**Hand-over after the customer visit: foldable toy camera quadcopter**

The buyer owns a toy brand and supplies large store chains, which review their range every year. Broken blades and flat batteries cause most returns. They want a foldable toy quadcopter with cameras and removable blade guards, 200,000 a year.

What they need:

- **Packing:** with the guards off, it folds into a carton insert of 145 × 105 × 55 mm.
- **Flying mass:** 99 g with battery and guards. It carries no payload.
- **Power:** one 3.7 V lithium cell, 15 W in hover, 0.13 h of flight per charge.
- **Rotors:** each rotor and its arm must carry 0.5 N of lift.
- **Folding:** a child opens and folds each arm by hand, with at most 0.05 Nm at its pivot. The arms must stay open in flight.
- **Pictures:** one view that is set by hand anywhere from level to straight down, and a second view straight down. Both go live to a phone over Wi-Fi. Control comes from the buyer's existing 2.4 GHz remote.
- **Landing:** on a flat floor, with the camera at any angle and never touching.
- **Guards:** when it drifts sideways into a flat wall, the guards touch first.
- **Battery:** changed without tools, and impossible to insert the wrong way round. It charges outside the aircraft from a 5 V, 0.5 A USB port, with the Micro-B lead that the buyer already packs (plug 6.85 × 1.8 mm).
- **Spares:** the owner can change a blade with a small cross-head screwdriver.
- **Surroundings:** indoors and calm gardens, 5 to 40 °C, charging included.
- **Standards:** EN 71-1 and EN IEC 62115.

Assembly is by hand on a line, with new staff every season, so parts should fit one way only. Processes and suppliers are open.

**Design reasoning**

## What has to be lifted

The estimate is shells 33 g, electronics 9 g, arms with motors 38 g, rotors 8 g, guards 4 g and battery 22 g: about 114 g, over the 99 g budget. I size for 114 g: 1.12 N, or 0.28 N a rotor in hover.

15 W for 0.13 h is 1.95 Wh. A 600 mAh cell holds 3.7 × 0.6 = 2.22 Wh, so a flight uses 88% of it.

## Four arms beside one narrow body

| Choice | Alternative | Why it loses |
|---|---|---|
| Front and rear arms in two planes, 17.3 mm apart | One plane | Folded arms would lie side by side. One more 12 mm arm a side makes 90 + 24 = 114 mm; the limit is 105 |
| 110 mm rotor, geared 37:9 | Same rotor, direct | Hover needs about 2.7 mNm: 2.7 / 0.642 mNm/A = 4.2 A a motor, and 4.2² × 0.63 Ω = 11 W of heat in each |
| 110 mm rotor | 60 mm rotor | Ideal hover power rises from 3.9 W to 3.9 × 110/60 = 7.2 W, before losses |
| Motor lying along the arm | Motor upright | A 16 mm can in 1 mm walls needs an 18 mm pod. With the motor lying down, the arm is 10.2 mm deep over it and one cover clamps it |

Rotors on the same side are 117 mm apart, so their tips clear by 7 mm. The front arms fold back 100° and the rear arms forward 112°. Folded, it measures about 125 × 90 × 47 mm.

Diagonal arms share one hand, so two arm mouldings serve four places. Each root has three notches: the middle one is "folded" for a front arm and "open" for a rear arm.

## A pivot that stays open but yields to a child

Each 12 mm root turns on a 4.8 mm spigot. A hollow post from the lower shell meets the spigot, and a body screw runs through it. The shell walls are the end stops. An acetal disc carries one tooth on a sprung rim, which drops 0.3 mm into the notch.

The motor leads leave through the root, close to the pivot, so folding barely changes their length.

| Axis | Needed | Given |
|---|---|---|
| Rotor | 2.7 mNm in hover (estimate) | 2 A × 0.642 × 37/9 × 0.85 = 4.5 mNm, less motor friction: rated 4.2, peak 5.4 |
| Fold, in flight | holds 5.4 mNm of rotor reaction | starts to move at about 10 mNm (estimate) |
| Fold, by hand | at most 50 mNm | leaves its notch at 24 to 31 mNm (estimate) |
| Camera tilt | 5 g × 5 mm = 0.25 mNm | about 8 mNm of friction (estimate) |

## Rotor drive in a shallow pod

The 8 mm motor lies in a cradle, with a rubber pad pressing it forward. Its 9-tooth pinion drives a crown gear on a 2 mm shaft in two bronze bushes. Lift pulls the shaft's collar against the pod's bush. Collar and hub leave 0.1 mm of end float; the teeth have 0.17 mm of lift, so they don't bind first.

The blades hinge on the hub and fold when knocked. A plate over them slides into a neck in the shaft, so the hub can't fly off.

Plain hinge pins would take blades of either hand, even upside down. So each pin stands on a step, 4.6 mm wide and 0.7 mm high on one hand, 4 mm wide and 1.4 mm high on the other, and the blade's eye is recessed to match. A wrong or upturned blade stands at least 0.4 mm too high for the plate to slide in.

## Cameras, legs and guards

The front camera tilts on stub axles, held by two rubber rings. Its corner sweeps 12.0 mm about an axis at 31.5 mm, so it reaches 43.5 mm. Front legs and rear feet end at 46.5 mm. The front arms sit nearer the top, so their pod caps carry 27 mm legs; the rear feet are part of the shell.

A guard reaches 72.5 mm from the rotor axis, the blade 55 mm.

## Materials and processes at 200,000 a year

| Pieces | Material | Process and what it asks |
|---|---|---|
| Shells, deck, belly panel, arms, covers, caps, camera pod, battery case, button, hub plates | ABS | Injection moulding: walls about 1 mm, draft, windows opposite the barbs |
| Blades, guards | PP | Injection moulding: 0.3 mm trailing edge, with the section kept full far aft so that it fills |
| Pinions, crown gears, hubs, detent discs | Acetal | Injection moulding: teeth along the pull |
| Light lens | PC | Injection moulding |
| Rotor shafts | Stainless steel 304 | Cold headed collar, rolled neck, knurled seats, ground journals |
| Three circuit boards | FR4 | Etched and reflowed |
| Motor cushion, barometer foam, sticker | Rubber, foam, card | Die cutting |

Bought: motors, bushes, cell, thermistor, cameras, power switch, head lamp, connectors, rubber rings, charging lead and 43 screws in two lengths.

## Wiring

The board limits each motor to 2.5 A. With the electronics, the peak is 10.6 A, through two 7 A contact blades a pole. Motor leads plug in at the flight board's corners. The plugs of the two arm mouldings have their key at opposite corners, because a single key would let left and right be swapped. No lead reaches from front to rear. A four-wire link feeds the Wi-Fi board under the belly panel, and each camera has its own flex cable. Radio and Wi-Fi each have a wire aerial.

## Assembly and service

1. Build each arm: bush, shaft with gear, hub, motor, cap, cover, then blades and hub plate. Each hand's hubs are pressed on in a nest that takes only its arm, with a punch that takes only its hub. The nest also has that hand's motor socket, and each motor's plug is tried in it before the motor goes in.
2. Lay button, lens, lamp and arms into the upper shell. Screw in the flight board and plug in the leads.
3. Screw in the deck and drop in the battery plug. Press the detent discs on the lower shell's posts, pass the Wi-Fi link's plug through it, close it and drive six screws.
4. Fit the downward camera, the Wi-Fi board and the camera pod, snap on the belly panel and clip on the guards.
5. Put cell, thermistor and charge board into the battery case, snap it shut and slide it in.

Two screws free a rotor's blades. A new motor means opening the body, because its plug is inside.

## Check against the brief

| Target | Verdict |
|---|---|
| 200,000 a year | Processes suit it; not costed |
| Folded 145 × 105 × 55 mm | Met: about 125 × 90 × 47 mm |
| 99 g | **Missed:** about 114 g |
| 3.7 V, one cell | Met |
| 15 W, 0.13 h | **Missed** on power, flight time to be tested: at 114 g the motors take 4 × 1.34 A × 2.65 V = 14 W and the electronics up to 2 W, about 16 W (estimate); 2.22 Wh / 16 W = 0.139 h with the cell emptied. At 99 g (step 4) the same sum gives about 13.5 W, to be tested |
| 0.5 N a rotor | To be tested; 0.5 N × 74 mm = 37 mNm at the pivot |
| Fold at most 0.05 Nm, stays open | To be tested; estimates above |
| Two views, level to straight down | Met: 0 to 90° between stops |
| Live video, existing remote | To be tested |
| Camera clear of the floor | Met: 3 mm, of which play at the arm roots takes about 1 |
| Guards touch first sideways | Met: guards reach 164 mm from the middle, blades 146 mm |
| Battery one way round | Met: keyed edge; any other edge meets a 1.1 mm rail, with 0.2 mm of play in height |
| Battery changed without tools | To be tested: sprung latch and nail groove, but the pull is about 14 N plus the contacts' friction |
| USB charging | Met: Micro-B socket, 0.3 A |
| 5 to 40 °C | To be tested; charging is allowed from 3 to 44 °C |
| Blade change | Met: two cross-head screws |
| Parts fit one way only | **Missed:** blades and motor plugs are keyed, but a motor with either plug fits any arm, so does a leg cap of either hand, an arm with a leg also fits a rear place, a detent disc can go on upside down, which leaves its arm unlatched, and the flight board can be screwed in turned end for end |
| EN 71-1, EN IEC 62115 | To be tested |

Weak spots I accept, except the first three, which steps 1, 2 and 5 below must cure:

- **Thrust margin:** the front pair bears about 55% of the weight, 0.31 N each. Rated lift is 0.43 N, 1.4 times that, and voltage sag takes some of it. The controller lands while the front pair can still level the craft.
- **Guards:** they cover the sides. Nose or tail first, the blades touch before them. They must come off for folding, and the rear arms fold first.
- **Detent disc:** its rim may see 53 to 62 MPa, high for acetal, which yields at about 65 MPa at 23 °C and lower at 40 °C. The rim must change, and then it needs a life test.
- **Hard landings:** 5 N at a rotor gives about 20 MPa in the root (estimate). A harder knock folds or bends the arm.
- **Current sensing:** the board's copper can add to each 25 mΩ shunt, so each flight board's 2.5 A limit is calibrated against a known current before the board goes in.

## Next steps

None of these is in the model that follows; all five hold up its release.

1. **Lift:** measure it on a nearly flat cell. This sets the voltage at which the controller lands, which may shorten flights.
2. **Guards:** extend them round the blade tips to nose and tail, so that they meet a face or hand first. Work out their shape and added weight.
3. **One way only:** key each leg cap to its own arm, and keep an arm with a leg out of the rear places. Work out how the two shared arm mouldings can do both, and how each can refuse a motor with the other hand's plug. Move one of the flight board's screws, so that the board fits one way round.
4. **Weight:** thin the walls of shells and arms to save 15 g plus what the guards add, then test filling and drops.
5. **Detent disc:** make the sprung rim thinner or its arch longer to lower the stress, and recalculate the hold against 5.4 mNm. Shape the disc so that it can't go on upside down.

design.py (build123d, millimetres) builds the pieces and their assembly, and ends with product, the parts list, where each made piece names the folder of its shop programs. Its other words: bodies: what moves as one, the first standing still; joins: how the copies of a body hold; joints: a tree, each at 0 in the pose drawn; holds_by: the pair that keeps a setting, or hand, or load; stops: copies that meet at the end of a range; couples: gears, screws, belts and cables; followers: pushed along until they touch; cables: drawn only; order: each copy with the way it comes from, and how far; show: about six seconds of the product at work; beside: lies by the product; bends: pressed aside as the other moves; yearly: how many are made in a year; spec: the ratings, loads, sizes and flows of such a product; drives: what moves each axis; balances: it walks, flies, swims or balances. Part 1 of 3:

FILE: design.py
import math
from functools import cache

from build123d import *


# Folding toy camera quadcopter, lying on its back: z points out of the belly, the nose is +y.

# Mouldings and screws
WALL, DRAFT, PIN_DRAFT = 1.0, 1.0, 0.6
GROOVED_WALL, GROOVE_DEPTH, VENT = 1.4, 0.45, 1.0
SCREW_D, SCREW_LONG, SCREW_SHORT, HEAD_D, HEAD_H = 1.4, 5, 4, 2.7, 1.2
PILOT, PILOT_DEPTH, SCREW_HOLE, WELL_D, BOSS_D, POST_D = 1.1, 4.6, 1.6, 3.0, 3.2, 4.8

# Heights of the body
FRONT_ARM_Z, REAR_ARM_Z, ARM_PLAY = 7.2, 24.5, 0.2
FRONT_SEAM, REAR_SEAM, SEAM_RAMP = 15.1, 24.3, (-4, 12)
LEDGE_Z, NOSE_Z, LOBE_Z, BELLY_Z, PANEL_Z = 20.2, 16.2, 35.5, 37.5, 42
STAND_Z = 46.5  # legs and feet stand 3 beyond the camera at any tilt

# Folds: pivots, the arms' angles from sideways when open, and their travel
FRONT_PIVOT, REAR_PIVOT, NOSE_SCREW = (21.5, 32.5), (22, -23.8), (24.3, 57)
FRONT_OPEN, REAR_OPEN, LEFT_SHORT_OF_OPEN = 14, 25.5, 7
FRONT_TRAVEL, REAR_TRAVEL = 100, 112
SPIGOT_H, SHOULDER_D, NOSE_BOSS_Z, FRONT_SEAT, REAR_SEAT = 2.5, 6.8, 12, 4.4, 5
CONE_D, CONE_H, CONE_TAPER, LEAD_IN = 2.6, 0.7, 15, 0.3  # on each boss, a cone that centres the lower shell's post
GRIP_SLOT, GRIP_DEPTH, FRONT_GRIP, REAR_GRIP = 1.2, 1.8, (12.6, 32.4, 3.4), (12.6, -24, 15)  # forks that pinch a pair of motor leads
# Each motor lead's run from the arm's root to its fork, and from there to its plug
FRONT_LEADS = [([(19.3, 30.4, 5.1), (17.9, 31.7, 2.9), (15.5, 33, 3.3)], [(9.4, 33.4, 4.3), (7.2, 35.6, 7.2), (7.6, 35.4, 10.4), (9.4, 32.8, 11.4)]),
               ([(18.6, 29.3, 5.5), (17.1, 30.2, 3.4), (14.5, 32, 3.5)], [(9.2, 32.4, 4.1), (6.3, 35, 7.2), (7.4, 35.6, 11.4), (10.4, 33, 11.9)])]
REAR_LEADS = [([(18.5, -20.9, 23.1), (16.8, -24.8, 20.7), (16.4, -24.8, 16.7)], [(9, -23.8, 15.8), (6.4, -22.4, 14.6), (7, -20, 12.4), (9.2, -18.4, 11.4)]),
              ([(19.9, -20.2, 23.4), (16.7, -23.7, 21.3), (15.2, -24.9, 16.6)], [(9.5, -24.8, 15.8), (7.2, -23.8, 13.8), (8, -21.2, 12.2), (10.4, -18.8, 11.5)])]

# Upper shell: half outlines (x, y, corner radius) of rim and crown, and how full the side is between them
HULL_RIM = [(16.4, -44.2, 2.5), (18.6, -33, 20), (18.6, 13, 10), (27.8, 28, 10), (28.5, 50, 30), (27.3, 66.8, 4), (14, 71.5, 10)]
HULL_CROWN = [(6, -14, 2.5), (8, -8, 8), (9, 13, 10), (12, 27, 10), (12, 41, 20), (10.5, 51, 4), (5, 54, 5)]
HULL_FULL = [2.1, 2.4, 3.0, 3.0, 2.8, 2.5, 2.3]
HULL_LEVELS = [0, 0.7, 2.2, 4.6, 8, 12, 16.4, 20.8, 25.2]
LOBES = [(15.6, -38.4, 0), (27.6, -30, 2.5), (27.9, -19, 3), (15.6, -9.6, 0)]
BUTTON_Y, BUTTON_D, BUTTON_FLANGE, BUTTON_SKIRT, BUTTON_PLAY = 17, 7, 9, 5, 0.3
SWITCH_SIZE, SWITCH_H, SWITCH_TRAVEL = (4.2, 3.2, 1.6), 2.5, 0.2
LENS_W, LENS_Z, LENS_Y, LAMP_Y, LAMP_Z = 14, 11.6, 69.9, 62, 11.5

# Lower shell
KEEL_SECTION = [(30, 5, 0), (30, 16.2, 0), (19.1, 17, 6), (16.1, BELLY_Z, 1.4)]
KEEL_PLAN = [(13.8, -60, 0), (18.3, -33, 20), (18.3, 13.4, 10), (27.5, 28.2, 10), (27.2, 66.8, 4), (14, 71.3, 10)]
KEEL_FRONT, KEEL_FRONT_DRAFT = 43.4, 3
TAIL_SLOPE = [(-44.4, 22), (-39.4, 36.4), (-37, 38)]
FINGER_NOTCH_W, FINGER_NOTCH_Y, FINGER_NOTCH_R = 16, -30.6, 9.7
CHANNEL_PITCH, CHANNEL_W, CHANNEL_Y = 4.6, 3.7, (-27, -4.3)
REAR_VENT_Y, REAR_VENT_PITCH, REAR_VENT_L = -16, 6.3, 3.8
FOOT_X, FOOT_T, FOOT_SIDE = 14, 2.2, [(-31.9, 37, 0), (-30.6, STAND_Z, 0.8), (-28.2, STAND_Z, 0.8), (-17, 37, 0)]
BAY_GUIDES = [(15, -37.5), (15, -7), (14.75, 16.5)]  # the front pair lines the battery up before the blades enter
ROOF_RIB_X, ROOF_RIB_Y, BAY_STOP_X, BAY_STOP_L = 9.9, (-38, 22), 11.4, 5
CABLE_HOLE, CABLE_HOLE_SIZE = (-11.8, 36.5), (7.5, 3.4)

# Belly panel
PANEL_REAR, PANEL_BLEND = -0.8, 0.8
CHEEK_X, CHEEK_CLIP_Y, CHEEK_CLIP_W, CHEEK_BARB = 20.65, 57.2, 4, 0.5  # a clip at each cheek's foot
PANEL_FOOT = [(16.1, PANEL_REAR, 0.5), (16.3, 44.4, 6), (20.4, 51.4, 4), (20.4, 64.4, 4.5), (12.6, 64.4, 0.4), (12.6, 51, 1), (9, 43.8, 1)]
PANEL_TOP = [(14.6, 0.3, 1), (15, 44.6, 6), (19.3, 51.6, 4), (19.3, 63.6, 4), (12.9, 63.6, 1), (12.9, 50.9, 1), (9.2, 43.5, 1)]
GROOVE_PITCH, GROOVE_W, GROOVE_Y, GROOVE_GAP = 2.6, 1.6, (4, 37.5), (23.2, 32.3)
INNER_VENTS, OUTER_VENT_X, OUTER_VENT_Y, OUTER_VENT_PITCH, PANEL_VENT_L = (6.4, 14.4, 22.5, 31.9), 11.1, 16.4, 7.3, 4.4
EYE_Y, EYE_D, EYE_RING, EYE_RING_H = 27.8, 6.2, 8.8, 0.5
DOWN_CAMERA, DOWN_CAMERA_H, NEST_SUNK, NEST_RIM, NEST_WALL, NEST_PLAY = 6.5, 3.1, 0.2, 1, 0.9, 0.05
CATCH_W = 9.6
CATCH_BARB, CATCH_LEDGE, CATCH_LAND, CATCH_RAMP = 0.4, 0.7, 0.1, 20  # barb and ledge share the lead-in
CATCH_SLIT = 0.8
STICKER_AT, STICKER_D, STICKER_T = (-1.2, 11.8), 10, 0.2

# Camera pod, about its tilt axis: sections (y, width, depth, corner radius)
TILT_Y, TILT_Z, TILT_RANGE, AXLE_D, AXLE_END = 61, 31.5, 90, 3.65, 14.4
RING_BORE, RING_CORD, RING_X = 3.5, 0.8, 12.25  # squeezed between pod and cheek
POD_SEAM = 5
POD_BACK = [(POD_SEAM, 24, 13, 2), (-7, 23.6, 12.6, 2), (-9.2, 20.4, 12.2, 2), (-10.6, 17.6, 8, 1.6)]
POD_FRONT = [(POD_SEAM, 24, 13, 2), (8, 21.2, 12.2, 2), (10.1, 20.8, 12, 2), (10.9, 18, 10, 1.6)]
POD_SCREW, POD_SCREW_Y = (8.4, 3.5), -2
FLEX_W, FLEX_SLOT, FLEX_Z = 6, (13, 1.2), 1  # the slot passes the tail's 24-way end, 12.5 wide
CAMERA_SIZE, CAMERA_Y, BARREL_D = 8, (3.5, 7.5), 6

# Arm, about its rotor axis: x outward, z from its top face toward the belly
ARM_L, ARM_OFFSET, ROOT_R, ROOT_H, SLEEVE_D, SLEEVE_BORE = 73.5, 6, 6, 5.8, 7, 5
ROOT = (-ARM_L, -ARM_OFFSET)
ARM_RIM, ARM_STEP, STEP_X, STEP_RUN, STEP_SKEW = 9.2, 2.5, -49.5, 3, 29
ARM_HEEL = [(-50, 5.5, 0), (-70.6, 5.1, 9), (-78.2, -3.2, 0)]
ARM_CROOK = [(-70, -8.6, 0), (-66.4, -5.1, 4), (-50, -5.5, 0)]
ARM_HALF, POD_R, POD_TIP, COVER_END, COVER_END_HALF, COVER_INSET = 6, 10, 11, -6.2, 7.3, 0.3
ARM_PLAN = [(-4, ARM_HALF, 0), (-24, ARM_HALF, 0), *ARM_HEEL, *ARM_CROOK, (-24, -ARM_HALF, 0), (-4, -ARM_HALF, 0)]
LUG, LUG_D, MID_SCREW, ROOT_SCREW = (-9.5, 6.3), 4.6, -31.7, -60.3
ARM_VENT, ARM_VENT_PITCH, ARM_VENT_L = -16.8, (7, 3.6), 2.3
ARM_RIBS, CRADLES, ARM_GRIP = (-39, -55), (-13, -22), (-46, -1, 2.8)
LEAD_GATE, LEAD_EXIT, LEAD_R, LEAD_WAY, ROOT_FLOOR = 58, 215, 4.25, 1.5, 2.4  # where the leads enter and leave the root
ROOT_POCKETS, ROOT_RIB = (262, 300, 338), 25  # cored between the spokes that tie sleeve to ring
DETENT_AT, DETENT_R, DETENT_H, DETENT_TIP, DETENT_RAMP, DETENT_PRELOAD = 175, (4.8, 5.9), 0.3, 0.3, 60, 0.2
DISC_T, DISC_SEAT, DISC_PRESS, LEAF_R, LEAF_SLOT, LEAF_ARC, PEG_R, PEG_D = 1.1, 4.85, 0.08, 3.65, 0.9, 120, 4.6, 1.8
COVER_TOP = ARM_RIM + WALL
LUGS = [(LUG[0], LUG[1]), (LUG[0], -LUG[1])]

# Drive: the motor lies in the arm under the vents and turns a crown gear in the pod
MOTOR_D, MOTOR_L, MOTOR_SHAFT, MOTOR_X, MOTOR_Z = 8, 16, 1, -10, 5.1
MODULE, PINION_TEETH, CROWN_TEETH, PINION_SHIFT = 0.4, 9, 37, 0.4
MESH_LIFT, BACKLASH = 0.17, 0.02  # the teeth still run free with the rotor pushed in by its 0.1 of end float and the mouldings' scatter
PINION_TIP, PINION_ROOT, PINION_L, PINION_X, PINION_PRESS = 2.32, 1.4, 3.4, -9.4, 0.06
CUSHION, CUSHION_T, CUSHION_SQUEEZE = (7, 3.6), 2, 0.4
CROWN_FACE, CROWN_WEB, CROWN_TIP, CROWN_HUB, CROWN_DISH = (7.2, 8.1), (1.5, 2.5), 3.45, (2.4, 8.45), (2.9, 3.6)
JOURNAL_D, THRUST_D, GEAR_SEAT_D, GEAR_SEAT, HUB_SEAT_D, SHAFT_END, GEAR_PRESS, HUB_PRESS = 1.97, 3.2, 2.1, (2.4, 6.4), 1.5, 12.2, 0.08, 0.06
NECK_D, NECK_L, SHAFT_HEAD = 1.22, 0.74, 0.9
BUSH_BORE, BUSH_D, BUSH_L, BUSH_FLANGE, BUSH_FLANGE_T = 2, 4, 2.1, 5.4, 0.6
POD_BUSH_Z, BUSH_SEAT = 1.2, BUSH_D - 0.04
RATIO = CROWN_TEETH / PINION_TEETH

# Pod caps and guard
CAP_TOP, STUD_D, STUD_TOP, STUD_DIMPLE, TIP_SEAT, TIP_D = 12.2, 5.9, 15, 1, 11.1, 3.8
CAP_PLAN = [(-1.3, 8.2, 1.8), (6, 6.9, 9), (11.6, 2.2, 1.5)]
HOOK_Y, HOOK_W, HOOK_X, HOOK_TOP, BARB = 4.9, 3.2, (-3.4, -0.6), 13.9, 0.45
NOSE_BARB, NOSE_BARB_W, NOSE_BARB_OUT = (9, 4.38, 50), 2, 0.3  # where the cap holds the collar's tip, and which way it faces
LEG_END, LEG_CORE_END = STAND_Z - FRONT_ARM_Z, 31
CAP_ROOM = [(0.4, 6.6, 1), (5.6, 5.8, 6), (8.6, 3, 1)]
LEG_FOOT = [(-0.9, 2.6, 0.8), (2.2, -6.3, 0.8), (8.1, -4.3, 1.6), (9, 1.6, 3.5), (3.5, 6.2, 2.6)]
LEG_TIP = [(0.3, 0.2, 0.6), (2.2, -5.3, 0.5), (4.9, -4.9, 1.4), (5.8, -1, 3), (3, 2.3, 2.2)]
LEG_CORE = [[(3.6, -4.6, 0.5), (7.2, -3.5, 1), (7.9, 1.2, 1.5), (3.6, 4.4, 0.5)], [(3.9, -4.2, 0.3), (5.1, -3.8, 0.4), (5.5, -0.4, 0.5), (3.9, 1.4, 0.3)]]
COLLAR_T, COLLAR_PLAY = 1.5, 0.15
COLLAR_PLAN = [(COVER_END + 0.15, 7.4, 0.5), (-0.8, 11.2, 3), (9.6, 7.8, 6), (14.4, 2.4, 1), (17.5, 2, 1)]
RAIL_W, RAIL_H, RAIL_PADS = 1.6, 2.5, (7, 32.5, 56.5)
RAIL_LINE = [(-1, 10.3, 0), (33, 9.1, 0), (63.5, 7.4, 20), (73.5, 10.2, 0)]
RAIL_BEND, RAIL_DROP, GUARD_REACH, GUARD_BAR, GUARD_LOW, GUARD_LIFT = 62, 54, 72.5, 2.2, -2.5, 40

# Rotor; blade sections (from the hinge, leading edge, trailing edge, pitch, thickness, rise)
HUB_Z, HUB_W, HUB_T, HINGE_R, HINGE_D, EYE_T, BLADE_EYE, HINGE_PLAY = -1, 6, 1.2, 6.5, 3.4, 2, 6.2, 0.1
HINGE_STEP_A, HINGE_STEP_B = (4.6, 0.7), (4, 1.4)  # width and height of the step under each hand's pins: on it, a wrong or upturned blade stands too high for the hub plate
BLADE_Z = HUB_Z - HUB_T - HINGE_PLAY - EYE_T / 2
HUB_END = BLADE_Z - EYE_T / 2 - HINGE_PLAY
BLADE = [(2, 2.1, -2.1, 0, 1.7, 0), (4.5, 3, -3.2, 7, 1.5, 0.1), (7.5, 5, -5.8, 15, 1.2, 0.4), (11, 6.4, -7, 19, 1, 0.6), (16, 6.7, -6.9, 19, 1, 0.6),
         (22, 6.2, -6.4, 17, 1, 0.6), (28, 5.6, -5.8, 16, 0.9, 0.6), (34, 5, -5.2, 15, 0.9, 0.6), (39.5, 4.4, -4.6, 14, 0.9, 0.6), (44, 3.9, -4.1, 13, 0.9, 0.6),
         (47, 3.4, -3.6, 13, 0.9, 0.6), (48.5, 2, -2.2, 13, 0.9, 0.6)]
BLADE_CAMBER, BLADE_SWING = 0.06, 118
AEROFOIL = [(0.02, 0.55), (0.1, 0.92), (0.32, 1), (0.7, 0.98), (0.9, 0.82)]  # share of the chord, share of the thickness; full far aft so that the melt fills it
TRAILING_EDGE = 0.3
FRONT_STOW, REAR_STOW = (110, 82, -105), (62, 117, -71)  # hub and blades when folded

# Deck and boards
BOARD_T = 0.8
DECK_Z, DECK_HALF, DECK_Y, DECK_BOSS_Z = 24.5, 14.8, (-42.8, 40), 19.5
DECK_SCREWS, DECK_WELL = [(0, -28), (-11.5, 37), (11.5, 37)], 4.4
LATCH_Y, LATCH_W, LATCH_L, LATCH_H, LATCH_RAMPS, DECK_REST = 7.5, 16, 12, 1.3, (30, 45), (13.9, -4.6)
DECK_WINDOW, KEY_RAIL_END, GUSSET_L = (17.5, 19, 8), -20, 5
FLIGHT_Z, FLIGHT_Y, FLIGHT_SIZE = 10.4, 7, (27, 48)
FLIGHT_SCREWS = [(x, y) for y in (-5.7, 19.7) for x in (-7.6, 7.6)]
# Wire-to-board sockets of 1.2 mm pitch, plugged from above: x, y and their turn; the leads leave toward -y before it
WIRE_PITCH, SOCKET_L, SOCKET_H, SOCKET_FLOOR = 1.2, 4.5, 1.4, 0.3
MOTOR_SOCKETS = [(10.2 * side, FLIGHT_Y + 20.9 * end, 90 + 90 * end) for side, end in ((1, 1), (-1, 1), (-1, -1), (1, -1))]
LAMP_SOCKET, LINK_SOCKET = (-1.6, 18.4, 180), (-9, 26.2, 180)
SUPPLY_PADS, LINK_PADS, RADIO_PAD = [(4.6, 28.2), (2.6, 24.4)], [(-0.2 - 1.6 * k, 25.6) for k in range(4)], (0.4, -11.4)
BAROMETER, FOAM_W, FOAM_H, FOAM_T, FOAM_NOTCH = (-10.4, 1), 6, 3.4, 4, (2.8, 0.92)
WIFI_PLAN, WIFI_PEGS, WIFI_HOLE = [(13, 2.8, 1), (13, 31.6, 1), (9.6, 31.6, 0.6), (9.6, 41, 1)], [(-8.9, 14), (8.9, 14)], 1.7
AERIAL_PAD, FRONT_FLEX_Y, DOWN_FLEX_Y, FLEX_MOUTH, FLEX_RUN_Z = (-11.1, 8.6), 35.9, 17.8, 3.5, BELLY_Z + BOARD_T + 0.5

# Battery, about the middle of its rear lower edge: x toward its contacts
BATTERY_AT, BATTERY_TURN = (-54, -107.4), -18.5
BATTERY_L, BATTERY_W, BATTERY_H, BATTERY_SEAM, BATTERY_IN_BAY = 74, 29.4, 11, 3, -49.5
SNAPS, SNAP_W, SNAP_Z, SNAP_BARB, SNAP_NOTCH = (13.6, 67), 8.6, 8.8, 0.4, 3
KEY_W, KEY_H, NAIL_GROOVE, BAY_PLAY = 1.4, 1.3, (1.2, 2.5, 20, 0.7), 0.1
LABEL_X, LABEL_SIZE, DIMPLE_X, DIMPLE_D, DIMPLE_DEPTH = 42.5, (34, 16.5), 35.5, 2, 0.15
SOCKET_AT, CONTACT_Y, CONTACT_SIZE, CONTACT_PITCH, CHARGE_LAMP = (70.6, 4.4), -5.5, (4.6, 8.4), 2, (66.4, 5)
BLADE_T, BLADE_L, SLOT_LEAD_IN, PLUG_SIZE = 0.5, 5.4, 0.4, (9, 4, 6)
CELL_X, CELL_SIZE, CHARGE_X, CHARGE_SIZE, CHARGE_Z = 28.5, (50, 20, 7.5), 66, (13.4, 23.4), 3.2
CELL_PADS, CHARGE_PEG, CHARGE_HOLE = [(61.2, -9.6), (61.1, -1.6)], (66.8, 9.4), 1.55
THERMISTOR_AT, THERMISTOR_SIZE, THERMISTOR_PADS = (46, 3), (5, 3, 0.5), [(60.6, 2.4), (60.6, 4)]
PLUG_AT, PLUG_TURN, PLUG_BODY, LEAD_D = (89.6, -320.4), -127, (17.5, 15.5, 7.4), 3.2
LEAD_RUN = [(16.6, -121.6, 38), (25, -119.2, 41.5), (33, -122.4, 36.5), (38.2, -134, 25), (40.2, -154, 14), (36.5, -174, 7), (31.7, -195.7, 2), (25.5, -212, 1.7), (19.6, -219.4, 1.7),
            (12, -219.8, 1.7), (7.6, -213.6, 1.7), (8.2, -205, 1.7), (12.5, -193.6, 1.7), (26, -177, 1.7), (44, -165, 1.7), (63, -160, 1.7), (85, -160.4, 1.7), (104, -167, 1.7), (118, -180, 1.7),
            (129, -200, 1.7), (135.7, -220, 1.7), (137.7, -241, 1.7), (134.6, -260, 1.7), (124.4, -277, 1.7), (110, -293.5, 3.2)]

# The four arms: name, pivot, hand, heading as it lies, turn from there to open, travel; its hub's angle and its two blades' swing
ARMS = [("front right", (*FRONT_PIVOT, FRONT_ARM_Z), 1, FRONT_OPEN, 0, FRONT_TRAVEL, 64, (-72, 76)),
        ("front left", (-FRONT_PIVOT[0], FRONT_PIVOT[1], FRONT_ARM_Z), -1, 180 - FRONT_OPEN + LEFT_SHORT_OF_OPEN, LEFT_SHORT_OF_OPEN, FRONT_TRAVEL, 82, (57, -80)),
        ("rear left", (-REAR_PIVOT[0], REAR_PIVOT[1], REAR_ARM_Z), 1, 180 + REAR_OPEN, 0, REAR_TRAVEL, 119, (69, -28)),
        ("rear right", (*REAR_PIVOT, REAR_ARM_Z), -1, -REAR_OPEN, 0, REAR_TRAVEL, 83, (-96, 54))]

ADD, CUT, KEEP = Mode.ADD, Mode.SUBTRACT, Mode.INTERSECT
ON_BASE = (Align.CENTER, Align.CENTER, Align.MIN)
ALONG_Y, ACROSS = Plane((0, 0, 0), x_dir=(-1, 0, 0), z_dir=(0, 1, 0)), Plane.XZ


def tan(degrees):
    return math.tan(math.radians(degrees))


def polar(r, angle, about=(0, 0)):
    return about[0] + r * math.cos(math.radians(angle)), about[1] + r * math.sin(math.radians(angle))


def pair(x, y):
    return [(x, y), (-x, y)]


def both(half):
    """A half outline and its mirror image in x."""
    return [*half, *((-x, y, r) for x, y, r in reversed(half))]


def flanks(half):
    """A half outline and its mirror image in y."""
    return [*half, *((x, -y, r) for x, y, r in reversed(half))]


def oblong(x0, x1, y0, y1, r=0):
    return [(x0, y0, r), (x1, y0, r), (x1, y1, r), (x0, y1, r)]


def centred(x, y, length, width, r=0):
    return oblong(x - length / 2, x + length / 2, y - width / 2, y + width / 2, r)


def outline(corners, z=0, inset=0, plane=Plane.XY):
    """A sketch through corners (x, y, radius) at height z, drawn in by inset."""
    points = [Vector(x, y, z) for x, y, *_ in corners]
    way = math.copysign(1, sum(a.cross(b).Z for a, b in zip(points, points[1:] + points[:1])))
    bends = []
    for k, here in enumerate(points):
        a, b = (here - points[k - 1]).normalized(), (points[(k + 1) % len(points)] - here).normalized()
        turn, r = math.atan2(a.cross(b).Z, a.dot(b)), sum(corners[k][2:])
        here += Vector(-a.Y - b.Y, a.X + b.X) * (way * inset / (1 + a.dot(b)))
        r = r and max(r - inset * way * math.copysign(1, turn), 0.15)
        reach = r * math.tan(abs(turn) / 2)
        bends.append((here - a * reach, here + (b - a).normalized() * (r / math.cos(turn / 2) - r), here + b * reach) if r else (here,))
    edges = []
    for bend, following in zip(bends, bends[1:] + bends[:1]):
        edges += [Edge.make_three_point_arc(*bend)] if len(bend) == 3 else []
        edges.append(Edge.make_line(bend[-1], following[0]))
    return Face(Wire(edges)).moved(plane.location)


def stack(corners, levels, inset=0, mode=ADD, plane=Plane.XY):
    """One outline lofted through levels (z, inset)."""
    loft([outline(corners, z, inset + more, plane) for z, more in levels], ruled=True, mode=mode)


def pad(corners, z0, z1, inset=0, draft=DRAFT, mode=ADD, plane=Plane.XY):
    """An outline at z0, raised or sunk to z1 with draft."""
    if draft:
        stack(corners, [(z0, 0), (z1, abs(z1 - z0) * tan(draft))], inset, mode, plane)
    else:
        extrude(outline(corners, z0, inset, plane), z1 - z0, dir=plane.z_dir, mode=mode)


def posts(spots, d, root, end, draft=PIN_DRAFT, mode=ADD, plane=Plane.XY):
    """Round bosses or cored holes: d at their end, wider by the draft toward their root."""
    radii = (d / 2 + abs(end - root) * tan(draft), d / 2)[::1 if end > root else -1]
    with Locations(*(plane.location * Pos(x, y, min(root, end)) for x, y in spots)):
        if draft:
            Cone(*radii, abs(end - root), align=ON_BASE, mode=mode)
        else:
            Cylinder(d / 2, abs(end - root), align=ON_BASE, mode=mode)


def holes(spots, d, z0, z1, plane=Plane.XY):
    posts(spots, d, z0, z1, 0, CUT, plane)


def pilots(spots, mouth, way=-1, depth=PILOT_DEPTH, plane=Plane.XY):
    """Cored holes for self-tapping screws, with a lead-in."""
    posts(spots, PILOT - 0.08, mouth, mouth + way * depth, 0.8, CUT, plane)
    lead_ins(spots, PILOT, mouth, way, plane=plane)


def lead_ins(spots, d, mouth, way=-1, depth=LEAD_IN, plane=Plane.XY):
    """A chamfer at the mouth of each bore."""
    posts(spots, d, mouth, mouth + way * depth, 35, CUT, plane)


def arc_slots(about, r, width, arcs, z0, z1, draft=0):
    """Curved slots with round ends, each from one angle to another."""
    with BuildSketch(Location((*about, z0))) as sketch:
        for start, end in arcs:
            SlotArc(Edge.make_circle(r, start_angle=start, end_angle=end), width)
    extrude(sketch.sketch, z1 - z0, taper=draft, mode=CUT)


def slots(spots, length, width, z0, z1, turn=90):
    """Vents and grooves with round ends."""
    with BuildSketch(Plane.XY.offset(z0)) as sketch:
        with Locations(*spots):
            SlotOverall(length, width, rotation=turn)
    extrude(sketch.sketch, z1 - z0, mode=CUT)


def turned(profile, at=(0, 0), mode=ADD):
    """A profile (radius, z) revolved about an upright axis."""
    revolve(outline(profile, plane=Plane((*at, 0), x_dir=(1, 0, 0), z_dir=(0, -1, 0))), Axis((*at, 0), (0, 0, 1)), mode=mode)


def side_cut(profile, x0=-60, x1=60, mode=CUT):
    """A profile (y, z) carried across the body."""
    pad(profile, x0, x1, draft=0, mode=mode, plane=Plane.YZ)


def mirrored(part):
    with BuildPart() as other:
        mirror(part, about=Plane.XZ)
    return other.part


def arm_place(k, fold=0):
    """Where arm k lies, or where it would lie, folded so many degrees from open."""
    _, pivot, hand, heading, short, *_ = ARMS[k]
    return Location(pivot, (0, 0, heading + hand * (short if fold is not None else 0) - hand * (fold or 0))) * Pos(ARM_L, hand * ARM_OFFSET)


def on_arm(k, x, y, z=0, fold=None):
    """A point of the right front arm's drawing, on arm k."""
    return tuple((arm_place(k, fold) * Pos(x, ARMS[k][2] * y, z)).position)


def arm_sweep(k):
    """The plan that arm k sweeps near its root: its two edges are the stops."""
    travel = ARMS[k][5]
    spots = [(p, 0) for p in [(-54, 5.45, 0), *ARM_HEEL[1:]]] + [(p, travel) for p in [*ARM_CROOK[:2], (-54, -5.42, 0)]] + [((-48, 0, 0), travel * share) for share in (0.7, 0.25)]
    return [(*on_arm(k, x, y, fold=fold)[:2], r) for (x, y, r), fold in spots]


# ---------------------------------------------------------------- body

SEAM = [(-70, REAR_SEAM), (SEAM_RAMP[0], REAR_SEAM), (SEAM_RAMP[1], FRONT_SEAM), (100, FRONT_SEAM)]
BELLY_SIDE, TOP_SIDE = [*SEAM, (100, 70), (-70, 70)], [*SEAM, (100, -20), (-70, -20)]
WELLS = [(pair(*at), z + CONE_H) for at, z in ((FRONT_PIVOT, FRONT_ARM_Z + SPIGOT_H), (REAR_PIVOT, REAR_ARM_Z + SPIGOT_H), (NOSE_SCREW, NOSE_BOSS_Z))]
LEAD_GRIPS = [(way * x, y, floor) for (x, y, floor), way in ((FRONT_GRIP, 1), (FRONT_GRIP, -1), (REAR_GRIP, -1), (REAR_GRIP, 1))]


def hull_section(z, inset):
    """The upper shell's outline at height z, between crown and rim."""
    corners = []
    for crown, rim, full in zip(HULL_CROWN, HULL_RIM, HULL_FULL):
        share = z / (FRONT_SEAM if rim[1] > 20 else REAR_SEAM)
        out = 0.95 * (1 - (1 - min(share, 1)) ** full) ** (1 / full) + 0.05 * share
        corners.append(tuple(a + (b - a) * out for a, b in zip(crown, rim)))
    lift = max(1 - z / 12, 0.35)
    return outline(both(corners), z + inset * lift, inset * min(0.3 + z / 7, 1.06))


@cache
def hull(inset=0):
    """The upper shell's outer body, or the room inside it."""
    with BuildPart() as body:
        loft([hull_section(z, inset) for z in HULL_LEVELS])
        stack(both(LOBES), [(LEDGE_Z + inset, 1.2 - inset / 2), (LEDGE_Z + 1.2 + inset / 2, 0.1), (REAR_SEAM + 0.5, 0)], inset)
    return body.part


def front_gaps(mode):
    """The gaps in the upper shell that the front arms swing in, and the notch for the light lens."""
    for k in (0, 1):
        pad(arm_sweep(k), FRONT_SEAM + 1, FRONT_ARM_Z - ARM_PLAY, -0.1, mode=mode)
    pad(centred(0, LENS_Y + 1, LENS_W + 0.4, 5), FRONT_SEAM + 1, LENS_Z, draft=1, mode=mode)


def pivot_bosses(pivot, seat, root, top, mode=ADD):
    """A boss under each of a pair of arms, with crossed ribs that the root rests on; the long outboard rib bears the thrust."""
    posts(pair(*pivot), POST_D + 0.1, root, top, DRAFT, mode)
    for x, y in pair(*pivot):
        for rib in (centred(x + math.copysign(seat - SHOULDER_D / 2, x) / 2, y, seat + SHOULDER_D / 2, 0.9), centred(x, y, 0.9, SHOULDER_D)):
            pad(rib, top, root, draft=-DRAFT, mode=mode)


def grip_slot(x, y, floor, mode=CUT):
    """The slot of a lead fork, with a lead-in."""
    half, top = GRIP_SLOT / 2, floor + GRIP_DEPTH
    side_cut([(y + across, z) for across, z, _ in both([(half, floor, 0), (half, top - 0.4, 0), (half + 0.4, top + 0.1, 0)])], x - 1, x + 1, mode)


@cache
def make_upper_shell():
    """The back: crown with the button's hole, ledges under the rear arms, and all bosses."""
    with BuildPart() as room:
        add(hull(WALL))
        posts(pair(*NOSE_SCREW), BOSS_D, 0, NOSE_BOSS_Z, DRAFT, CUT)
        posts(FLIGHT_SCREWS, BOSS_D, 0, FLIGHT_Z - BOARD_T, mode=CUT)
        posts(DECK_SCREWS, BOSS_D, 0, DECK_BOSS_Z, DRAFT, CUT)
        for (x, y), top in zip(DECK_SCREWS, (DECK_BOSS_Z - 3, FRONT_SEAM - 2, FRONT_SEAM - 2)):
            pad(oblong(x - WALL / 2, x + WALL / 2, y, y + GUSSET_L), top, 0, draft=-PIN_DRAFT, mode=CUT)  # gussets for the pull of latch and plug
        pivot_bosses(FRONT_PIVOT, FRONT_SEAT, 0, FRONT_ARM_Z, CUT)
        for x, y, floor in LEAD_GRIPS:
            pad(centred(x, y, 0.9, 3.2), floor + GRIP_DEPTH, 0, draft=-PIN_DRAFT, mode=CUT)
        for x, y in pair(DECK_REST[0] + 3, DECK_REST[1]):
            pad(centred(x, y, 6, WALL), DECK_Z - WALL, 0, draft=-PIN_DRAFT, mode=CUT)  # the deck rests on it beside its latch
        posts([(0, BUTTON_Y)], BUTTON_FLANGE + 2.3, 0, 4, mode=CUT)
        pad(centred(0, LAMP_Y + 2.2, 6.4, 1.3), 2, LAMP_Z, draft=0.6, mode=CUT)  # holds the head lamp
        for x, y in pair(LENS_W / 2 + 0.6, LENS_Y - 2.6):
            pad(centred(x, y, 1.3, 2.4), 4, FRONT_SEAM - 0.5, draft=0.6, mode=CUT)  # backs the lens
    with BuildPart() as shell:
        add(hull())
        side_cut(BELLY_SIDE)
        add(room.part, mode=CUT)
        front_gaps(CUT)
        posts(DECK_SCREWS[1:], BOSS_D, FRONT_SEAM - 1, DECK_BOSS_Z, DRAFT)
        for grip in LEAD_GRIPS:
            grip_slot(*grip)
        for pivot, seat, z, root in ((FRONT_PIVOT, FRONT_SEAT, FRONT_ARM_Z, FRONT_ARM_Z - 1), (REAR_PIVOT, REAR_SEAT, REAR_ARM_Z, LEDGE_Z + 0.6)):
            pivot_bosses(pivot, seat, root, z)
            spigot = [(0, z), (POST_D / 2 + 0.05, z), (POST_D / 2, z + SPIGOT_H - 0.3), (POST_D / 2 - 0.3, z + SPIGOT_H), (0, z + SPIGOT_H)]
            for at in pair(*pivot):
                turned(spigot, at)
        for spots, z in WELLS:
            posts(spots, CONE_D, z - CONE_H, z, CONE_TAPER)
            pilots(spots, z)
        pilots(FLIGHT_SCREWS, FLIGHT_Z - BOARD_T, depth=3.8)
        pilots(DECK_SCREWS, DECK_BOSS_Z)
        posts([(0, BUTTON_Y)], BUTTON_FLANGE + 0.4, 4, WALL + 0.2, mode=CUT)
        holes([(0, BUTTON_Y)], BUTTON_D + 0.4, -1, 2)
        holes([(0, LAMP_Z)], 3.06, LAMP_Y + 1, LAMP_Y + 3.4, ALONG_Y)
    return shell.part


@cache
def keel(inset=0):
    """The lower shell's outer body, or the room inside it: keel, wings and rear lobes, less the seat of the cheeks."""
    section = [*KEEL_SECTION[:-1], (KEEL_SECTION[-1][0], BELLY_Z - inset * (GROOVED_WALL - WALL), KEEL_SECTION[-1][2])]
    seat = [(16.6, KEEL_FRONT + 1.1, 0), (21, 51.2, 4), (21, 80, 0)]
    with BuildPart() as body:
        pad(both(section), -60, 80, inset, 0, plane=ALONG_Y)
        stack(both(KEEL_PLAN), [(8, -0.1), (BELLY_Z + 1, 0.4)], inset, KEEP)
        stack(both(LOBES), [(LEDGE_Z, -0.1), (LOBE_Z - 2 - inset / 2, 0.2), (LOBE_Z - inset, 1.9 - inset / 2)], inset)
        pad(both(seat), NOSE_Z - inset * 1.1, BELLY_Z + 1, -inset, -KEEL_FRONT_DRAFT, CUT)
    return body.part


def rear_gaps(mode):
    """The gaps in the lower shell that the rear arms swing in."""
    for k in (2, 3):
        pad(arm_sweep(k), REAR_SEAM - 1, REAR_ARM_Z + COVER_TOP - ARM_STEP + ARM_PLAY, -0.15, 0.6, mode)


def tail_cut():
    side_cut([*TAIL_SLOPE, (-37, 50), (-70, 50), (-70, TAIL_SLOPE[0][1])])


DISC_Z = ROOT_H + 0.15
BAY_ROOF, BAY_END = DECK_Z + BATTERY_H + 2 * BAY_PLAY, BATTERY_IN_BAY + BATTERY_L
PLUG_X, PLUG_Y, PLUG_Z = -CONTACT_Y, BAY_END + WALL + 0.3, DECK_Z + BAY_PLAY + CHARGE_Z + BOARD_T
NEST = centred(0, EYE_Y, *[DOWN_CAMERA + 2 * NEST_PLAY] * 2)


def tooth_at(k):
    """Where arm k's detent stands when the arm is open: a rear arm opens at the notch where a front arm folds, so each finds only its own two."""
    return DETENT_AT + FRONT_TRAVEL * (k // 2)


def peg_at(k):
    """The peg that keys arm k's detent disc, opposite the tooth."""
    return on_arm(k, *polar(PEG_R, tooth_at(k) + 180, ROOT), fold=0)[:2]


def cheek_windows(mode):
    """The windows in the nose's floor that the cheeks clip into."""
    for x, y in pair(CHEEK_X - 0.7, CHEEK_CLIP_Y):
        pad(centred(x, y, 1.6, CHEEK_CLIP_W + 0.4), FRONT_SEAM - 0.1, NOSE_Z + 1, draft=0, mode=mode)


@cache
def make_lower_shell():
    """The belly: battery bay with guides, stops, vents, feet and finger notch, hollow pivot posts, and the seats of both cameras."""
    with BuildPart() as inside:
        for spots, z in WELLS:
            posts(spots, POST_D - 0.1, z + 10, z - CONE_H + LEAD_IN)
            posts(spots, POST_D - 0.1 - 2 * LEAD_IN, z - CONE_H + LEAD_IN, z - CONE_H, 45)
        for k, (_, (x, y, z), *_) in enumerate(ARMS):
            under, over = z + DISC_Z, z + DISC_Z + DISC_T
            posts([(x, y)], SHOULDER_D, BELLY_Z, over)
            posts([(x, y)], DISC_SEAT, over, under, 0)
            px, py = peg_at(k)
            turned([(0, under + 0.1), (PEG_D / 2 - LEAD_IN, under + 0.1), (PEG_D / 2, under + 0.1 + LEAD_IN), (PEG_D / 2, over), (0, over)], (px, py))
            toward_peg = Plane((x, y, 0), x_dir=(px - x, py - y, 0), z_dir=(0, 0, 1))
            pad(oblong(2, PEG_R + PEG_D / 2 + 0.1, -PEG_D / 2 - 0.1, PEG_D / 2 + 0.1, 0.5), over, z + 11, draft=-PIN_DRAFT, plane=toward_peg)  # ties the peg to the post
        for way in (1, -1):
            for half, y in BAY_GUIDES:
                pad(centred(way * (half + 2), y, 4, 1.2, 0.4), BELLY_Z, DECK_Z + 0.5, draft=0.6)
            # The battery's end stop, tied to roof and side and backed by a rib; a roof rib keeps the battery down on its latch
            stop = [(BAY_STOP_X, BAY_END), (20, BAY_END), (20, BAY_END + 1.3), (BAY_STOP_X + 1.3, BAY_END + 1.3), (BAY_STOP_X + 1.3, BAY_END + BAY_STOP_L), (BAY_STOP_X, BAY_END + BAY_STOP_L)]
            pad([(way * x, y) for x, y in stop], BELLY_Z, DECK_Z + 0.5, draft=0.6)
            side_cut([(ROOF_RIB_Y[0], BELLY_Z - 1), (ROOF_RIB_Y[0] + 3, BAY_ROOF), (ROOF_RIB_Y[1], BAY_ROOF), (ROOF_RIB_Y[1], BELLY_Z - 1)], way * (ROOF_RIB_X - 0.5), way * (ROOF_RIB_X + 0.5), ADD)
        pad(centred(PLUG_X + 1.5, PLUG_Y + PLUG_SIZE[1] / 2, 5, 1), BELLY_Z, PLUG_Z + PLUG_SIZE[2] + 0.1, draft=0)  # shuts the battery plug into its holder
        add(keel(WALL / 2), mode=KEEP)
    with BuildPart() as shell:
        add(keel())
        side_cut(TOP_SIDE)
        add(keel(WALL), mode=CUT)
        rear_gaps(CUT)
        add(inside.part)
        tail_cut()
        for spots, z in WELLS:
            posts(spots, WELL_D - 0.1, z + 11, z + WALL, mode=CUT)
            holes(spots, SCREW_HOLE, z - 1, z + 2)
            posts(spots, CONE_D + 0.1, z - CONE_H, z, CONE_TAPER, CUT)
        for x, _ in pair(FOOT_X, 0):
            with BuildPart(mode=Mode.PRIVATE) as foot:
                side_cut(FOOT_SIDE, x - 2, x + 2, ADD)
                pad(centred(x, -25, FOOT_T + 0.1, 20), BELLY_Z - 0.5, FOOT_SIDE[1][1] + 1, mode=KEEP)
            add(foot.part)
        channels = [CHANNEL_PITCH * (k - 1.5) for k in range(4)]
        for x in channels:
            pad(oblong(x - CHANNEL_W / 2, x + CHANNEL_W / 2, *CHANNEL_Y, 0.3), BELLY_Z + 0.1, BELLY_Z - GROOVE_DEPTH, draft=0, mode=CUT)
        slots([(x, REAR_VENT_Y + REAR_VENT_PITCH * k) for x in channels for k in (-1, 0, 1)], REAR_VENT_L, VENT, BELLY_Z - 2, BELLY_Z)
        with BuildSketch(Plane.XY.offset(BELLY_Z - 2)):
            with Locations((0, FINGER_NOTCH_Y - FINGER_NOTCH_R)):
                Circle(FINGER_NOTCH_R)
                Rectangle(FINGER_NOTCH_W, 30, mode=KEEP)
        extrude(amount=3, mode=CUT)
        # Under the belly panel: the catch's window and ledge, the link lead's way, the Wi-Fi board's pegs and the downward camera's square nest
        pad(oblong(-CATCH_W / 2 - 0.2, CATCH_W / 2 + 0.2, PANEL_REAR, PANEL_REAR + 2.4), BELLY_Z - 2, BELLY_Z + 1, draft=0, mode=CUT)
        pad(oblong(-CATCH_W / 2 - 0.2, CATCH_W / 2 + 0.2, PANEL_REAR - 0.8, PANEL_REAR), BELLY_Z - 2, BELLY_Z - CATCH_LEDGE, draft=0, mode=CUT)
        ramp = CATCH_LEDGE - CATCH_LAND
        side_cut([(PANEL_REAR, BELLY_Z - ramp), (PANEL_REAR, BELLY_Z), (PANEL_REAR - ramp * tan(CATCH_RAMP), BELLY_Z)], -CATCH_W / 2 - 0.2, CATCH_W / 2 + 0.2)
        cheek_windows(CUT)
        slots([CABLE_HOLE], *CABLE_HOLE_SIZE, BELLY_Z - 2, BELLY_Z + 1)
        slots([(0, WIFI_PEGS[0][1] - 3)], 14, 11, BELLY_Z - 2, BELLY_Z + 1, 0)
        pad(NEST, BELLY_Z - 0.1, BELLY_Z + NEST_RIM, -NEST_WALL, 0)
        stack(NEST, [(BELLY_Z - NEST_SUNK, 0), (BELLY_Z + NEST_RIM - LEAD_IN, 0), (BELLY_Z + NEST_RIM, -0.2)], mode=CUT)
        posts(WIFI_PEGS, 1.6, BELLY_Z - 0.2, BELLY_Z + BOARD_T - 0.1, 0)
        # Saddles under the camera's axles, and the chin wall that stops its tilt both ways
        for x, y in pair(13.3, TILT_Y):
            pad(centred(x, y, 1.6, AXLE_D + 0.2), NOSE_Z - 0.3, TILT_Z - 1.2, draft=0.6)
            pad(centred(math.copysign(14.6, x), y, 2.6, 1.3), NOSE_Z - 0.3, TILT_Z - 4, draft=0.6)
        holes([(TILT_Y, TILT_Z)], AXLE_D, -16, 16, Plane.YZ)
        pad(oblong(-11, 11, TILT_Y + 6.25, TILT_Y + 7.5), NOSE_Z - 0.3, TILT_Z - 6.33, draft=0.6)
    return shell.part


@cache
def panel_body(inset=0):
    """The belly panel's outer body with its two cheeks, or the room inside it."""
    with BuildPart() as body:
        loft([outline(both(PANEL_FOOT), NOSE_Z - 2 * inset, inset - 0.25), outline(both(PANEL_FOOT), BELLY_Z, inset),
              outline(both(PANEL_TOP), PANEL_Z - inset * GROOVED_WALL, inset * 0.65)], ruled=True)
        if not inset:
            fillet(body.faces().sort_by(Axis.Z)[-1].edges(), PANEL_BLEND)
    return body.part


CLIP_Z, CATCH_Z = FRONT_SEAM - 0.15, BELLY_Z - CATCH_LEDGE - 0.05


def panel_seat(mode):
    """What the keel takes of the belly panel, and the slots for the camera's axles."""
    lean = (BELLY_Z - NOSE_Z + 1) * tan(KEEL_FRONT_DRAFT)
    side_cut([(-20, BELLY_Z), (KEEL_FRONT + 0.6, BELLY_Z), (KEEL_FRONT + 0.6 + lean, NOSE_Z - 1), (-20, NOSE_Z - 1)], mode=mode)
    spread = (TILT_Z - NOSE_Z + 1) * tan(DRAFT)
    side_cut([(TILT_Y - AXLE_D / 2 - spread, NOSE_Z - 1), (TILT_Y + AXLE_D / 2 + spread, NOSE_Z - 1), (TILT_Y + AXLE_D / 2, TILT_Z), (TILT_Y - AXLE_D / 2, TILT_Z)], -15, 15, mode)
    posts([(TILT_Y, TILT_Z)], AXLE_D, -15, 15, 0, mode, Plane.YZ)
    pad(centred(0, KEEL_FRONT, FLEX_W + 1, 4), BELLY_Z - 0.5, BELLY_Z + 1.6, draft=0, mode=mode)


@cache
def make_belly_panel():
    """The raised, grooved cover of the Wi-Fi board, with the downward lens's ring, the camera's cheeks and a catch: press the catch and pinch the cheeks, and it pulls off."""
    under = PANEL_Z - GROOVED_WALL
    grooves = [GROOVE_PITCH * (k - 2.5) for k in range(6)]
    with BuildPart() as panel:
        add(panel_body())
        add(panel_body(WALL), mode=CUT)
        panel_seat(CUT)
        for x in grooves:
            gap = GROOVE_GAP if abs(x) < 2 * GROOVE_PITCH else (EYE_Y - 1.4, EYE_Y + 1.4)
            for y0, y1 in ((GROOVE_Y[0], gap[0]), (gap[1], GROOVE_Y[1])):
                pad(oblong(x - GROOVE_W / 2, x + GROOVE_W / 2, y0, y1, 0.4), PANEL_Z + 0.1, PANEL_Z - GROOVE_DEPTH, draft=0, mode=CUT)
        slots([spot for y in INNER_VENTS for spot in pair(grooves[-1], y)], PANEL_VENT_L, VENT, under - 0.1, PANEL_Z + 1)
        slots([spot for k in range(4) for spot in pair(OUTER_VENT_X, OUTER_VENT_Y + OUTER_VENT_PITCH * (k - 1.5))], PANEL_VENT_L, VENT, under - 0.1, PANEL_Z + 1)
        turned([(0, PANEL_Z - 0.5), (EYE_RING / 2, PANEL_Z - 0.5), (EYE_RING / 2, PANEL_Z + EYE_RING_H, 0.4), (0, PANEL_Z + EYE_RING_H)], (0, EYE_Y))
        holes([(0, EYE_Y)], EYE_D, under - 1, PANEL_Z + 2)
        lead_ins([(0, EYE_Y)], EYE_D, under, 1, 0.5)
        # The cheeks' clips hook square under the nose's floor
        clip = [(CHEEK_X - WALL, NOSE_Z + 0.1), (CHEEK_X, NOSE_Z + 0.1), (CHEEK_X, CLIP_Z), (CHEEK_X + CHEEK_BARB, CLIP_Z), (CHEEK_X + CHEEK_BARB, CLIP_Z - 0.2),
                (CHEEK_X - 0.2, CLIP_Z - 1.4), (CHEEK_X - WALL + 0.05, CLIP_Z - 1.4)]
        for way in (1, -1):
            pad([(way * x, z) for x, z in clip], -CHEEK_CLIP_Y - CHEEK_CLIP_W / 2, -CHEEK_CLIP_Y + CHEEK_CLIP_W / 2, draft=0, plane=ACROSS)
        posts(WIFI_PEGS, 2.6, under + 0.2, BELLY_Z + BOARD_T)
        # The catch: a tab of the rear wall between two slits, with a barb and a nail notch
        back, barb, land, tip = PANEL_REAR, PANEL_REAR - CATCH_BARB, CATCH_Z - CATCH_LAND, BAY_ROOF + 0.2
        side_cut([(back, BELLY_Z + 0.1), (back, CATCH_Z), (barb, CATCH_Z), (barb, land), (barb + (land - tip) * tan(CATCH_RAMP), tip),
                  (back + 0.95, tip), (back + 0.95, BELLY_Z + 0.1)], -CATCH_W / 2, CATCH_W / 2, ADD)
        for x, y in pair((CATCH_W + CATCH_SLIT) / 2, PANEL_REAR):
            pad(centred(x, y, CATCH_SLIT, 4), BELLY_Z - 1, PANEL_Z + 1, draft=0, mode=CUT)
        pad(both([(4, PANEL_REAR, 0), (3, PANEL_REAR + 1.9, 0)]), PANEL_Z + 0.1, PANEL_Z - GROOVE_DEPTH, draft=0, mode=CUT)
    return panel.part


PLUG_POCKET = centred(PLUG_X, PLUG_Y + PLUG_SIZE[1] / 2, PLUG_SIZE[0] + 0.1, PLUG_SIZE[1] + 0.1)
CONTACTS = [CONTACT_PITCH * (k - 1.5) for k in range(4)]

@cache
def make_deck():
    """The roof of the battery bay, with a sprung latch, the battery's key and the holder of its plug."""
    under = DECK_Z - WALL
    with BuildPart() as deck:
        pad(both([(11.1, DECK_Y[0], 0.4), (11.1, DECK_Y[0] + 2.4, 0.4), (DECK_HALF, DECK_Y[0] + 2.4, 0.4), (DECK_HALF, DECK_Y[1], 2)]), under, DECK_Z, draft=0)
        for spots, well in ((DECK_SCREWS[:1], DECK_WELL), (DECK_SCREWS[1:], WELL_D)):
            posts(spots, well + 1.9, under + 0.1, DECK_BOSS_Z)
            posts(spots, well, DECK_Z + 0.1, DECK_BOSS_Z + WALL, mode=CUT)
        holes(DECK_SCREWS, SCREW_HOLE, DECK_BOSS_Z - 1, DECK_Z)
        with BuildSketch(Plane.XY.offset(under)):
            with Locations((0, LATCH_Y - LATCH_L)):
                RectangleRounded(LATCH_W + 2.4, LATCH_L + 3.6, 0.5, align=(Align.CENTER, Align.MIN))
                Rectangle(LATCH_W, 2 * (LATCH_L + 2.4), mode=CUT)
            with Locations((0, DECK_WINDOW[0])):
                RectangleRounded(*DECK_WINDOW[1:], 3)
            with Locations((0, DECK_Y[1])):
                RectangleRounded(17, 11, 1)
        extrude(amount=WALL, mode=CUT)
        going_in, coming_out = (0.3 + LATCH_H / tan(ramp) for ramp in LATCH_RAMPS)
        side_cut([(LATCH_Y - going_in, DECK_Z), (LATCH_Y - 0.3, DECK_Z + LATCH_H), (LATCH_Y + 0.3, DECK_Z + LATCH_H), (LATCH_Y + coming_out, DECK_Z)], -3, 3, ADD)
        # A rail at the mouth runs in the battery's rebate, and refuses it any other way round
        pad(oblong(-DECK_HALF, KEY_W - BATTERY_W / 2 - 0.25, DECK_Y[0] + 2.8, KEY_RAIL_END), DECK_Z - 0.1, DECK_Z + KEY_H - 0.2, draft=0)
        # The plug drops into a pocket with lips before and behind it, slotted for blades and tags
        top = PLUG_Z + PLUG_SIZE[2] - 1
        pad(PLUG_POCKET, DECK_Z - 0.1, top, -WALL - 0.2, 0.6)
        stack(PLUG_POCKET, [(PLUG_Z, 0), (top - LEAD_IN, -0.05), (top, -0.3)], mode=CUT)
        pad(centred(PLUG_X, PLUG_Y + 2, 2 * CONTACTS[-1] + BLADE_T + 0.3, 8), PLUG_Z + 2.2, top + 1, draft=-DRAFT, mode=CUT)
        pad(PLUG_POCKET, under - 0.1, PLUG_Z - WALL, mode=CUT)
    return deck.part


STEM_END = FLIGHT_Z - BOARD_T - SWITCH_H - BUTTON_PLAY


def make_power_button():
    """Just under the crown; its stem stands clear of the switch, so that no tolerance holds it pressed."""
    r, flange = BUTTON_D / 2, BUTTON_FLANGE / 2
    with BuildPart() as button:
        turned([(0, 0.2), (r, 0.2, 0.3), (r, WALL + 0.2), (flange, WALL + 0.2), (flange, BUTTON_SKIRT), (flange - 0.95, BUTTON_SKIRT), (flange - 1, 2.2), (r - 1, 2.2), (r - 1, 1.3), (1.1, 1.3), (1, STEM_END), (0, STEM_END)])
    return button.part


def make_light_lens():
    """A clear bar in the nose, with a flange behind the wall."""
    with BuildPart() as lens:
        pad(both([(LENS_W / 2 + 1.2, -1.3, 0), (LENS_W / 2 + 1.2, -0.3, 0), (LENS_W / 2, -0.3, 0), (LENS_W / 2, 1.4, 0.5)]), FRONT_SEAM - 0.05, LENS_Z)
    return lens.part


TOOTH_H = DISC_Z - ROOT_H + DETENT_H + DETENT_PRELOAD


def detent_tooth(tip):
    """The section of the disc's tooth and of the notches that it clicks into."""
    foot = DETENT_TIP / 2 + TOOTH_H / tan(DETENT_RAMP)
    return [(-foot, tip + TOOTH_H), (-DETENT_TIP / 2, tip), (DETENT_TIP / 2, tip), (foot, tip + TOOTH_H)]


def make_detent_disc():
    """Pressed on the post over each arm's root and keyed by a peg"""
    # Its rim is an arch, fast at both ends, that bears the tooth's side load; it lifts 0.5, and the arm leaves its notch at about 25 mNm.
    with BuildPart() as disc:
        with BuildSketch():
            Circle(DETENT_R[1])
            Circle((DISC_SEAT - DISC_PRESS) / 2, mode=CUT)
            with Locations((-PEG_R - 1, 0)):
                SlotOverall(PEG_D + 2.1, PEG_D + 0.1, mode=CUT)
        extrude(amount=DISC_T)
        arc_slots((0, 0), LEAF_R, LEAF_SLOT, [(-LEAF_ARC, LEAF_ARC)], 0, DISC_T)
        lead_ins([(0, 0)], DISC_SEAT - DISC_PRESS, DISC_T)
        side_cut(detent_tooth(-TOOTH_H), DETENT_R[0], DETENT_R[1] - 0.05, ADD)
    return disc.part


def make_sticker():
    with BuildPart() as sticker:
        Cylinder(STICKER_D / 2, STICKER_T, align=ON_BASE)
    return sticker.part


# ---------------------------------------------------------------- camera pod

POD_SCREWS = pair(*POD_SCREW)


def pod_half(sections, inset=0, mode=ADD):
    """One half of the pod from the seam to its end wall, or the room inside it."""
    way = math.copysign(inset, sections[-1][0])
    shifts = [1, *[0.4] * (len(sections) - 2), 1]
    loft([outline(centred(0, 0, w, h, r), y - way * shift, inset * (0.5 if y == sections[-1][0] else 1), ALONG_Y) for (y, w, h, r), shift in zip(sections, shifts)], ruled=True, mode=mode)


@cache
def make_camera_housing():
    """The pod's rear cup with its stub axles, two screw wells and the slot of the flex cable."""
    with BuildPart() as room:
        pod_half(POD_BACK, WALL)
        posts(POD_SCREWS, POST_D, -12, POD_SCREW_Y + WALL, mode=CUT, plane=ALONG_Y)
        posts([(-2.6, -2.2), (2.6, -2.2)], 1.6, -12, CAMERA_Y[0] - 0.1, mode=CUT, plane=ALONG_Y)  # back the camera module
    with BuildPart() as housing:
        pod_half(POD_BACK)
        for way in (1, -1):
            posts([(0, 0)], RING_BORE, way * 11.3, way * (AXLE_END - 0.3), 0, plane=Plane.YZ)
            posts([(0, 0)], RING_BORE - 0.6, way * (AXLE_END - 0.3), way * AXLE_END, 45, plane=Plane.YZ)
        add(room.part, mode=CUT)
        posts(POD_SCREWS, WELL_D - 0.1, -12, POD_SCREW_Y, mode=CUT, plane=ALONG_Y)
        holes(POD_SCREWS, SCREW_HOLE, POD_SCREW_Y - 1, POD_SCREW_Y + 2, ALONG_Y)
        pad(centred(0, FLEX_Z, *FLEX_SLOT, 0.4), -12, -9, draft=0, mode=CUT, plane=ALONG_Y)
    return housing.part


@cache
def make_camera_front():
    """The pod's face with the lens hole, the module's square nest, a locating lip and two screw bosses."""
    face = POD_FRONT[-1][0]
    with BuildPart() as inside:
        posts(POD_SCREWS, BOSS_D - 0.1, face, POD_SCREW_Y + WALL, plane=ALONG_Y)
        pad(oblong(-8, 8, -5.46, -4.3), face, POD_SEAM - 1, draft=0.6, plane=ALONG_Y)
        for way in (1, -1):
            edge, mouth = CAMERA_SIZE / 2 + NEST_PLAY, CAMERA_Y[1] - 2
            cheek = [(edge, face), (edge, mouth + LEAD_IN), (edge + LEAD_IN, mouth), (edge + 1.3, mouth), (edge + 1.4, face)]
            pad([(way * x, y) for x, y in cheek], -3.4, 3.4, draft=0)
        pod_half([(POD_SCREW_Y, *POD_FRONT[0][1:]), *POD_FRONT], WALL / 2, KEEP)
    with BuildPart() as front:
        pod_half(POD_FRONT)
        pod_half(POD_FRONT, WALL, CUT)
        add(inside.part)
        pilots(POD_SCREWS, POD_SCREW_Y + WALL, 1, plane=ALONG_Y)
        posts([(0, 0)], BARREL_D + 2.1, face - 0.5, CAMERA_Y[1], plane=ALONG_Y)
        holes([(0, 0)], BARREL_D + 0.1, CAMERA_Y[1] - 1, face + 1, ALONG_Y)
        posts([(0, 0)], BARREL_D + 0.1, face, face - 0.5, 50, CUT, ALONG_Y)
    return front.part


def make_friction_ring():
    with BuildPart() as ring:
        Torus((RING_BORE + RING_CORD) / 2, RING_CORD / 2)
    return ring.part


def camera_module(size, height, barrel):
    with BuildPart() as module:
        Box(size, size, height, align=ON_BASE)
        turned([(0, height), (BARREL_D / 2, height), (BARREL_D / 2, height + barrel, 0.3), (1.6, height + barrel), (1, height + barrel - 0.4), (0, height + barrel - 0.4)])
    return module.part


def make_front_camera():
    return camera_module(CAMERA_SIZE, CAMERA_Y[1] - CAMERA_Y[0], 2.9)


def make_down_camera():
    return camera_module(DOWN_CAMERA, DOWN_CAMERA_H, GROOVED_WALL + 0.4)


# ---------------------------------------------------------------- arm

ARM_SCREWS = [([(MID_SCREW, 0), *LUGS], COVER_TOP - HEAD_H), ([(ROOT_SCREW, 0)], COVER_TOP - ARM_STEP - HEAD_H)]
POD_NOSE = flanks([(5.5, 7.6, 0), (POD_TIP + 2.1, 1.7, 1.6)])


def above_rim(lift=0, mode=CUT):
    """All that lies over the arm's rim, which steps up on a slant to clear the motor."""
    x, high, low = -0.3 * lift, ARM_RIM + lift, ARM_RIM - ARM_STEP + lift
    slant = Plane((STEP_X, 0, 0), x_dir=(*polar(1, STEP_SKEW), 0), z_dir=(*polar(1, STEP_SKEW - 90), 0))
    pad([(-70, low), (x - STEP_RUN, low), (x, high), (110, high), (110, 60), (-70, 60)], -90, 90, draft=0, mode=mode, plane=slant)


@cache
def arm_body(inset=0):
    """The arm's beam and pod, or the room inside them."""
    levels = [(inset, 1.15 - inset * 0.6), (1 + inset * 0.4, 0.15), (ARM_RIM + 1, 0)]
    with BuildPart() as body:
        stack(ARM_PLAN, levels, inset)
        turned([(0, inset), *((POD_R - inset - more, z) for z, more in levels), (0, levels[-1][0])])
    return body.part
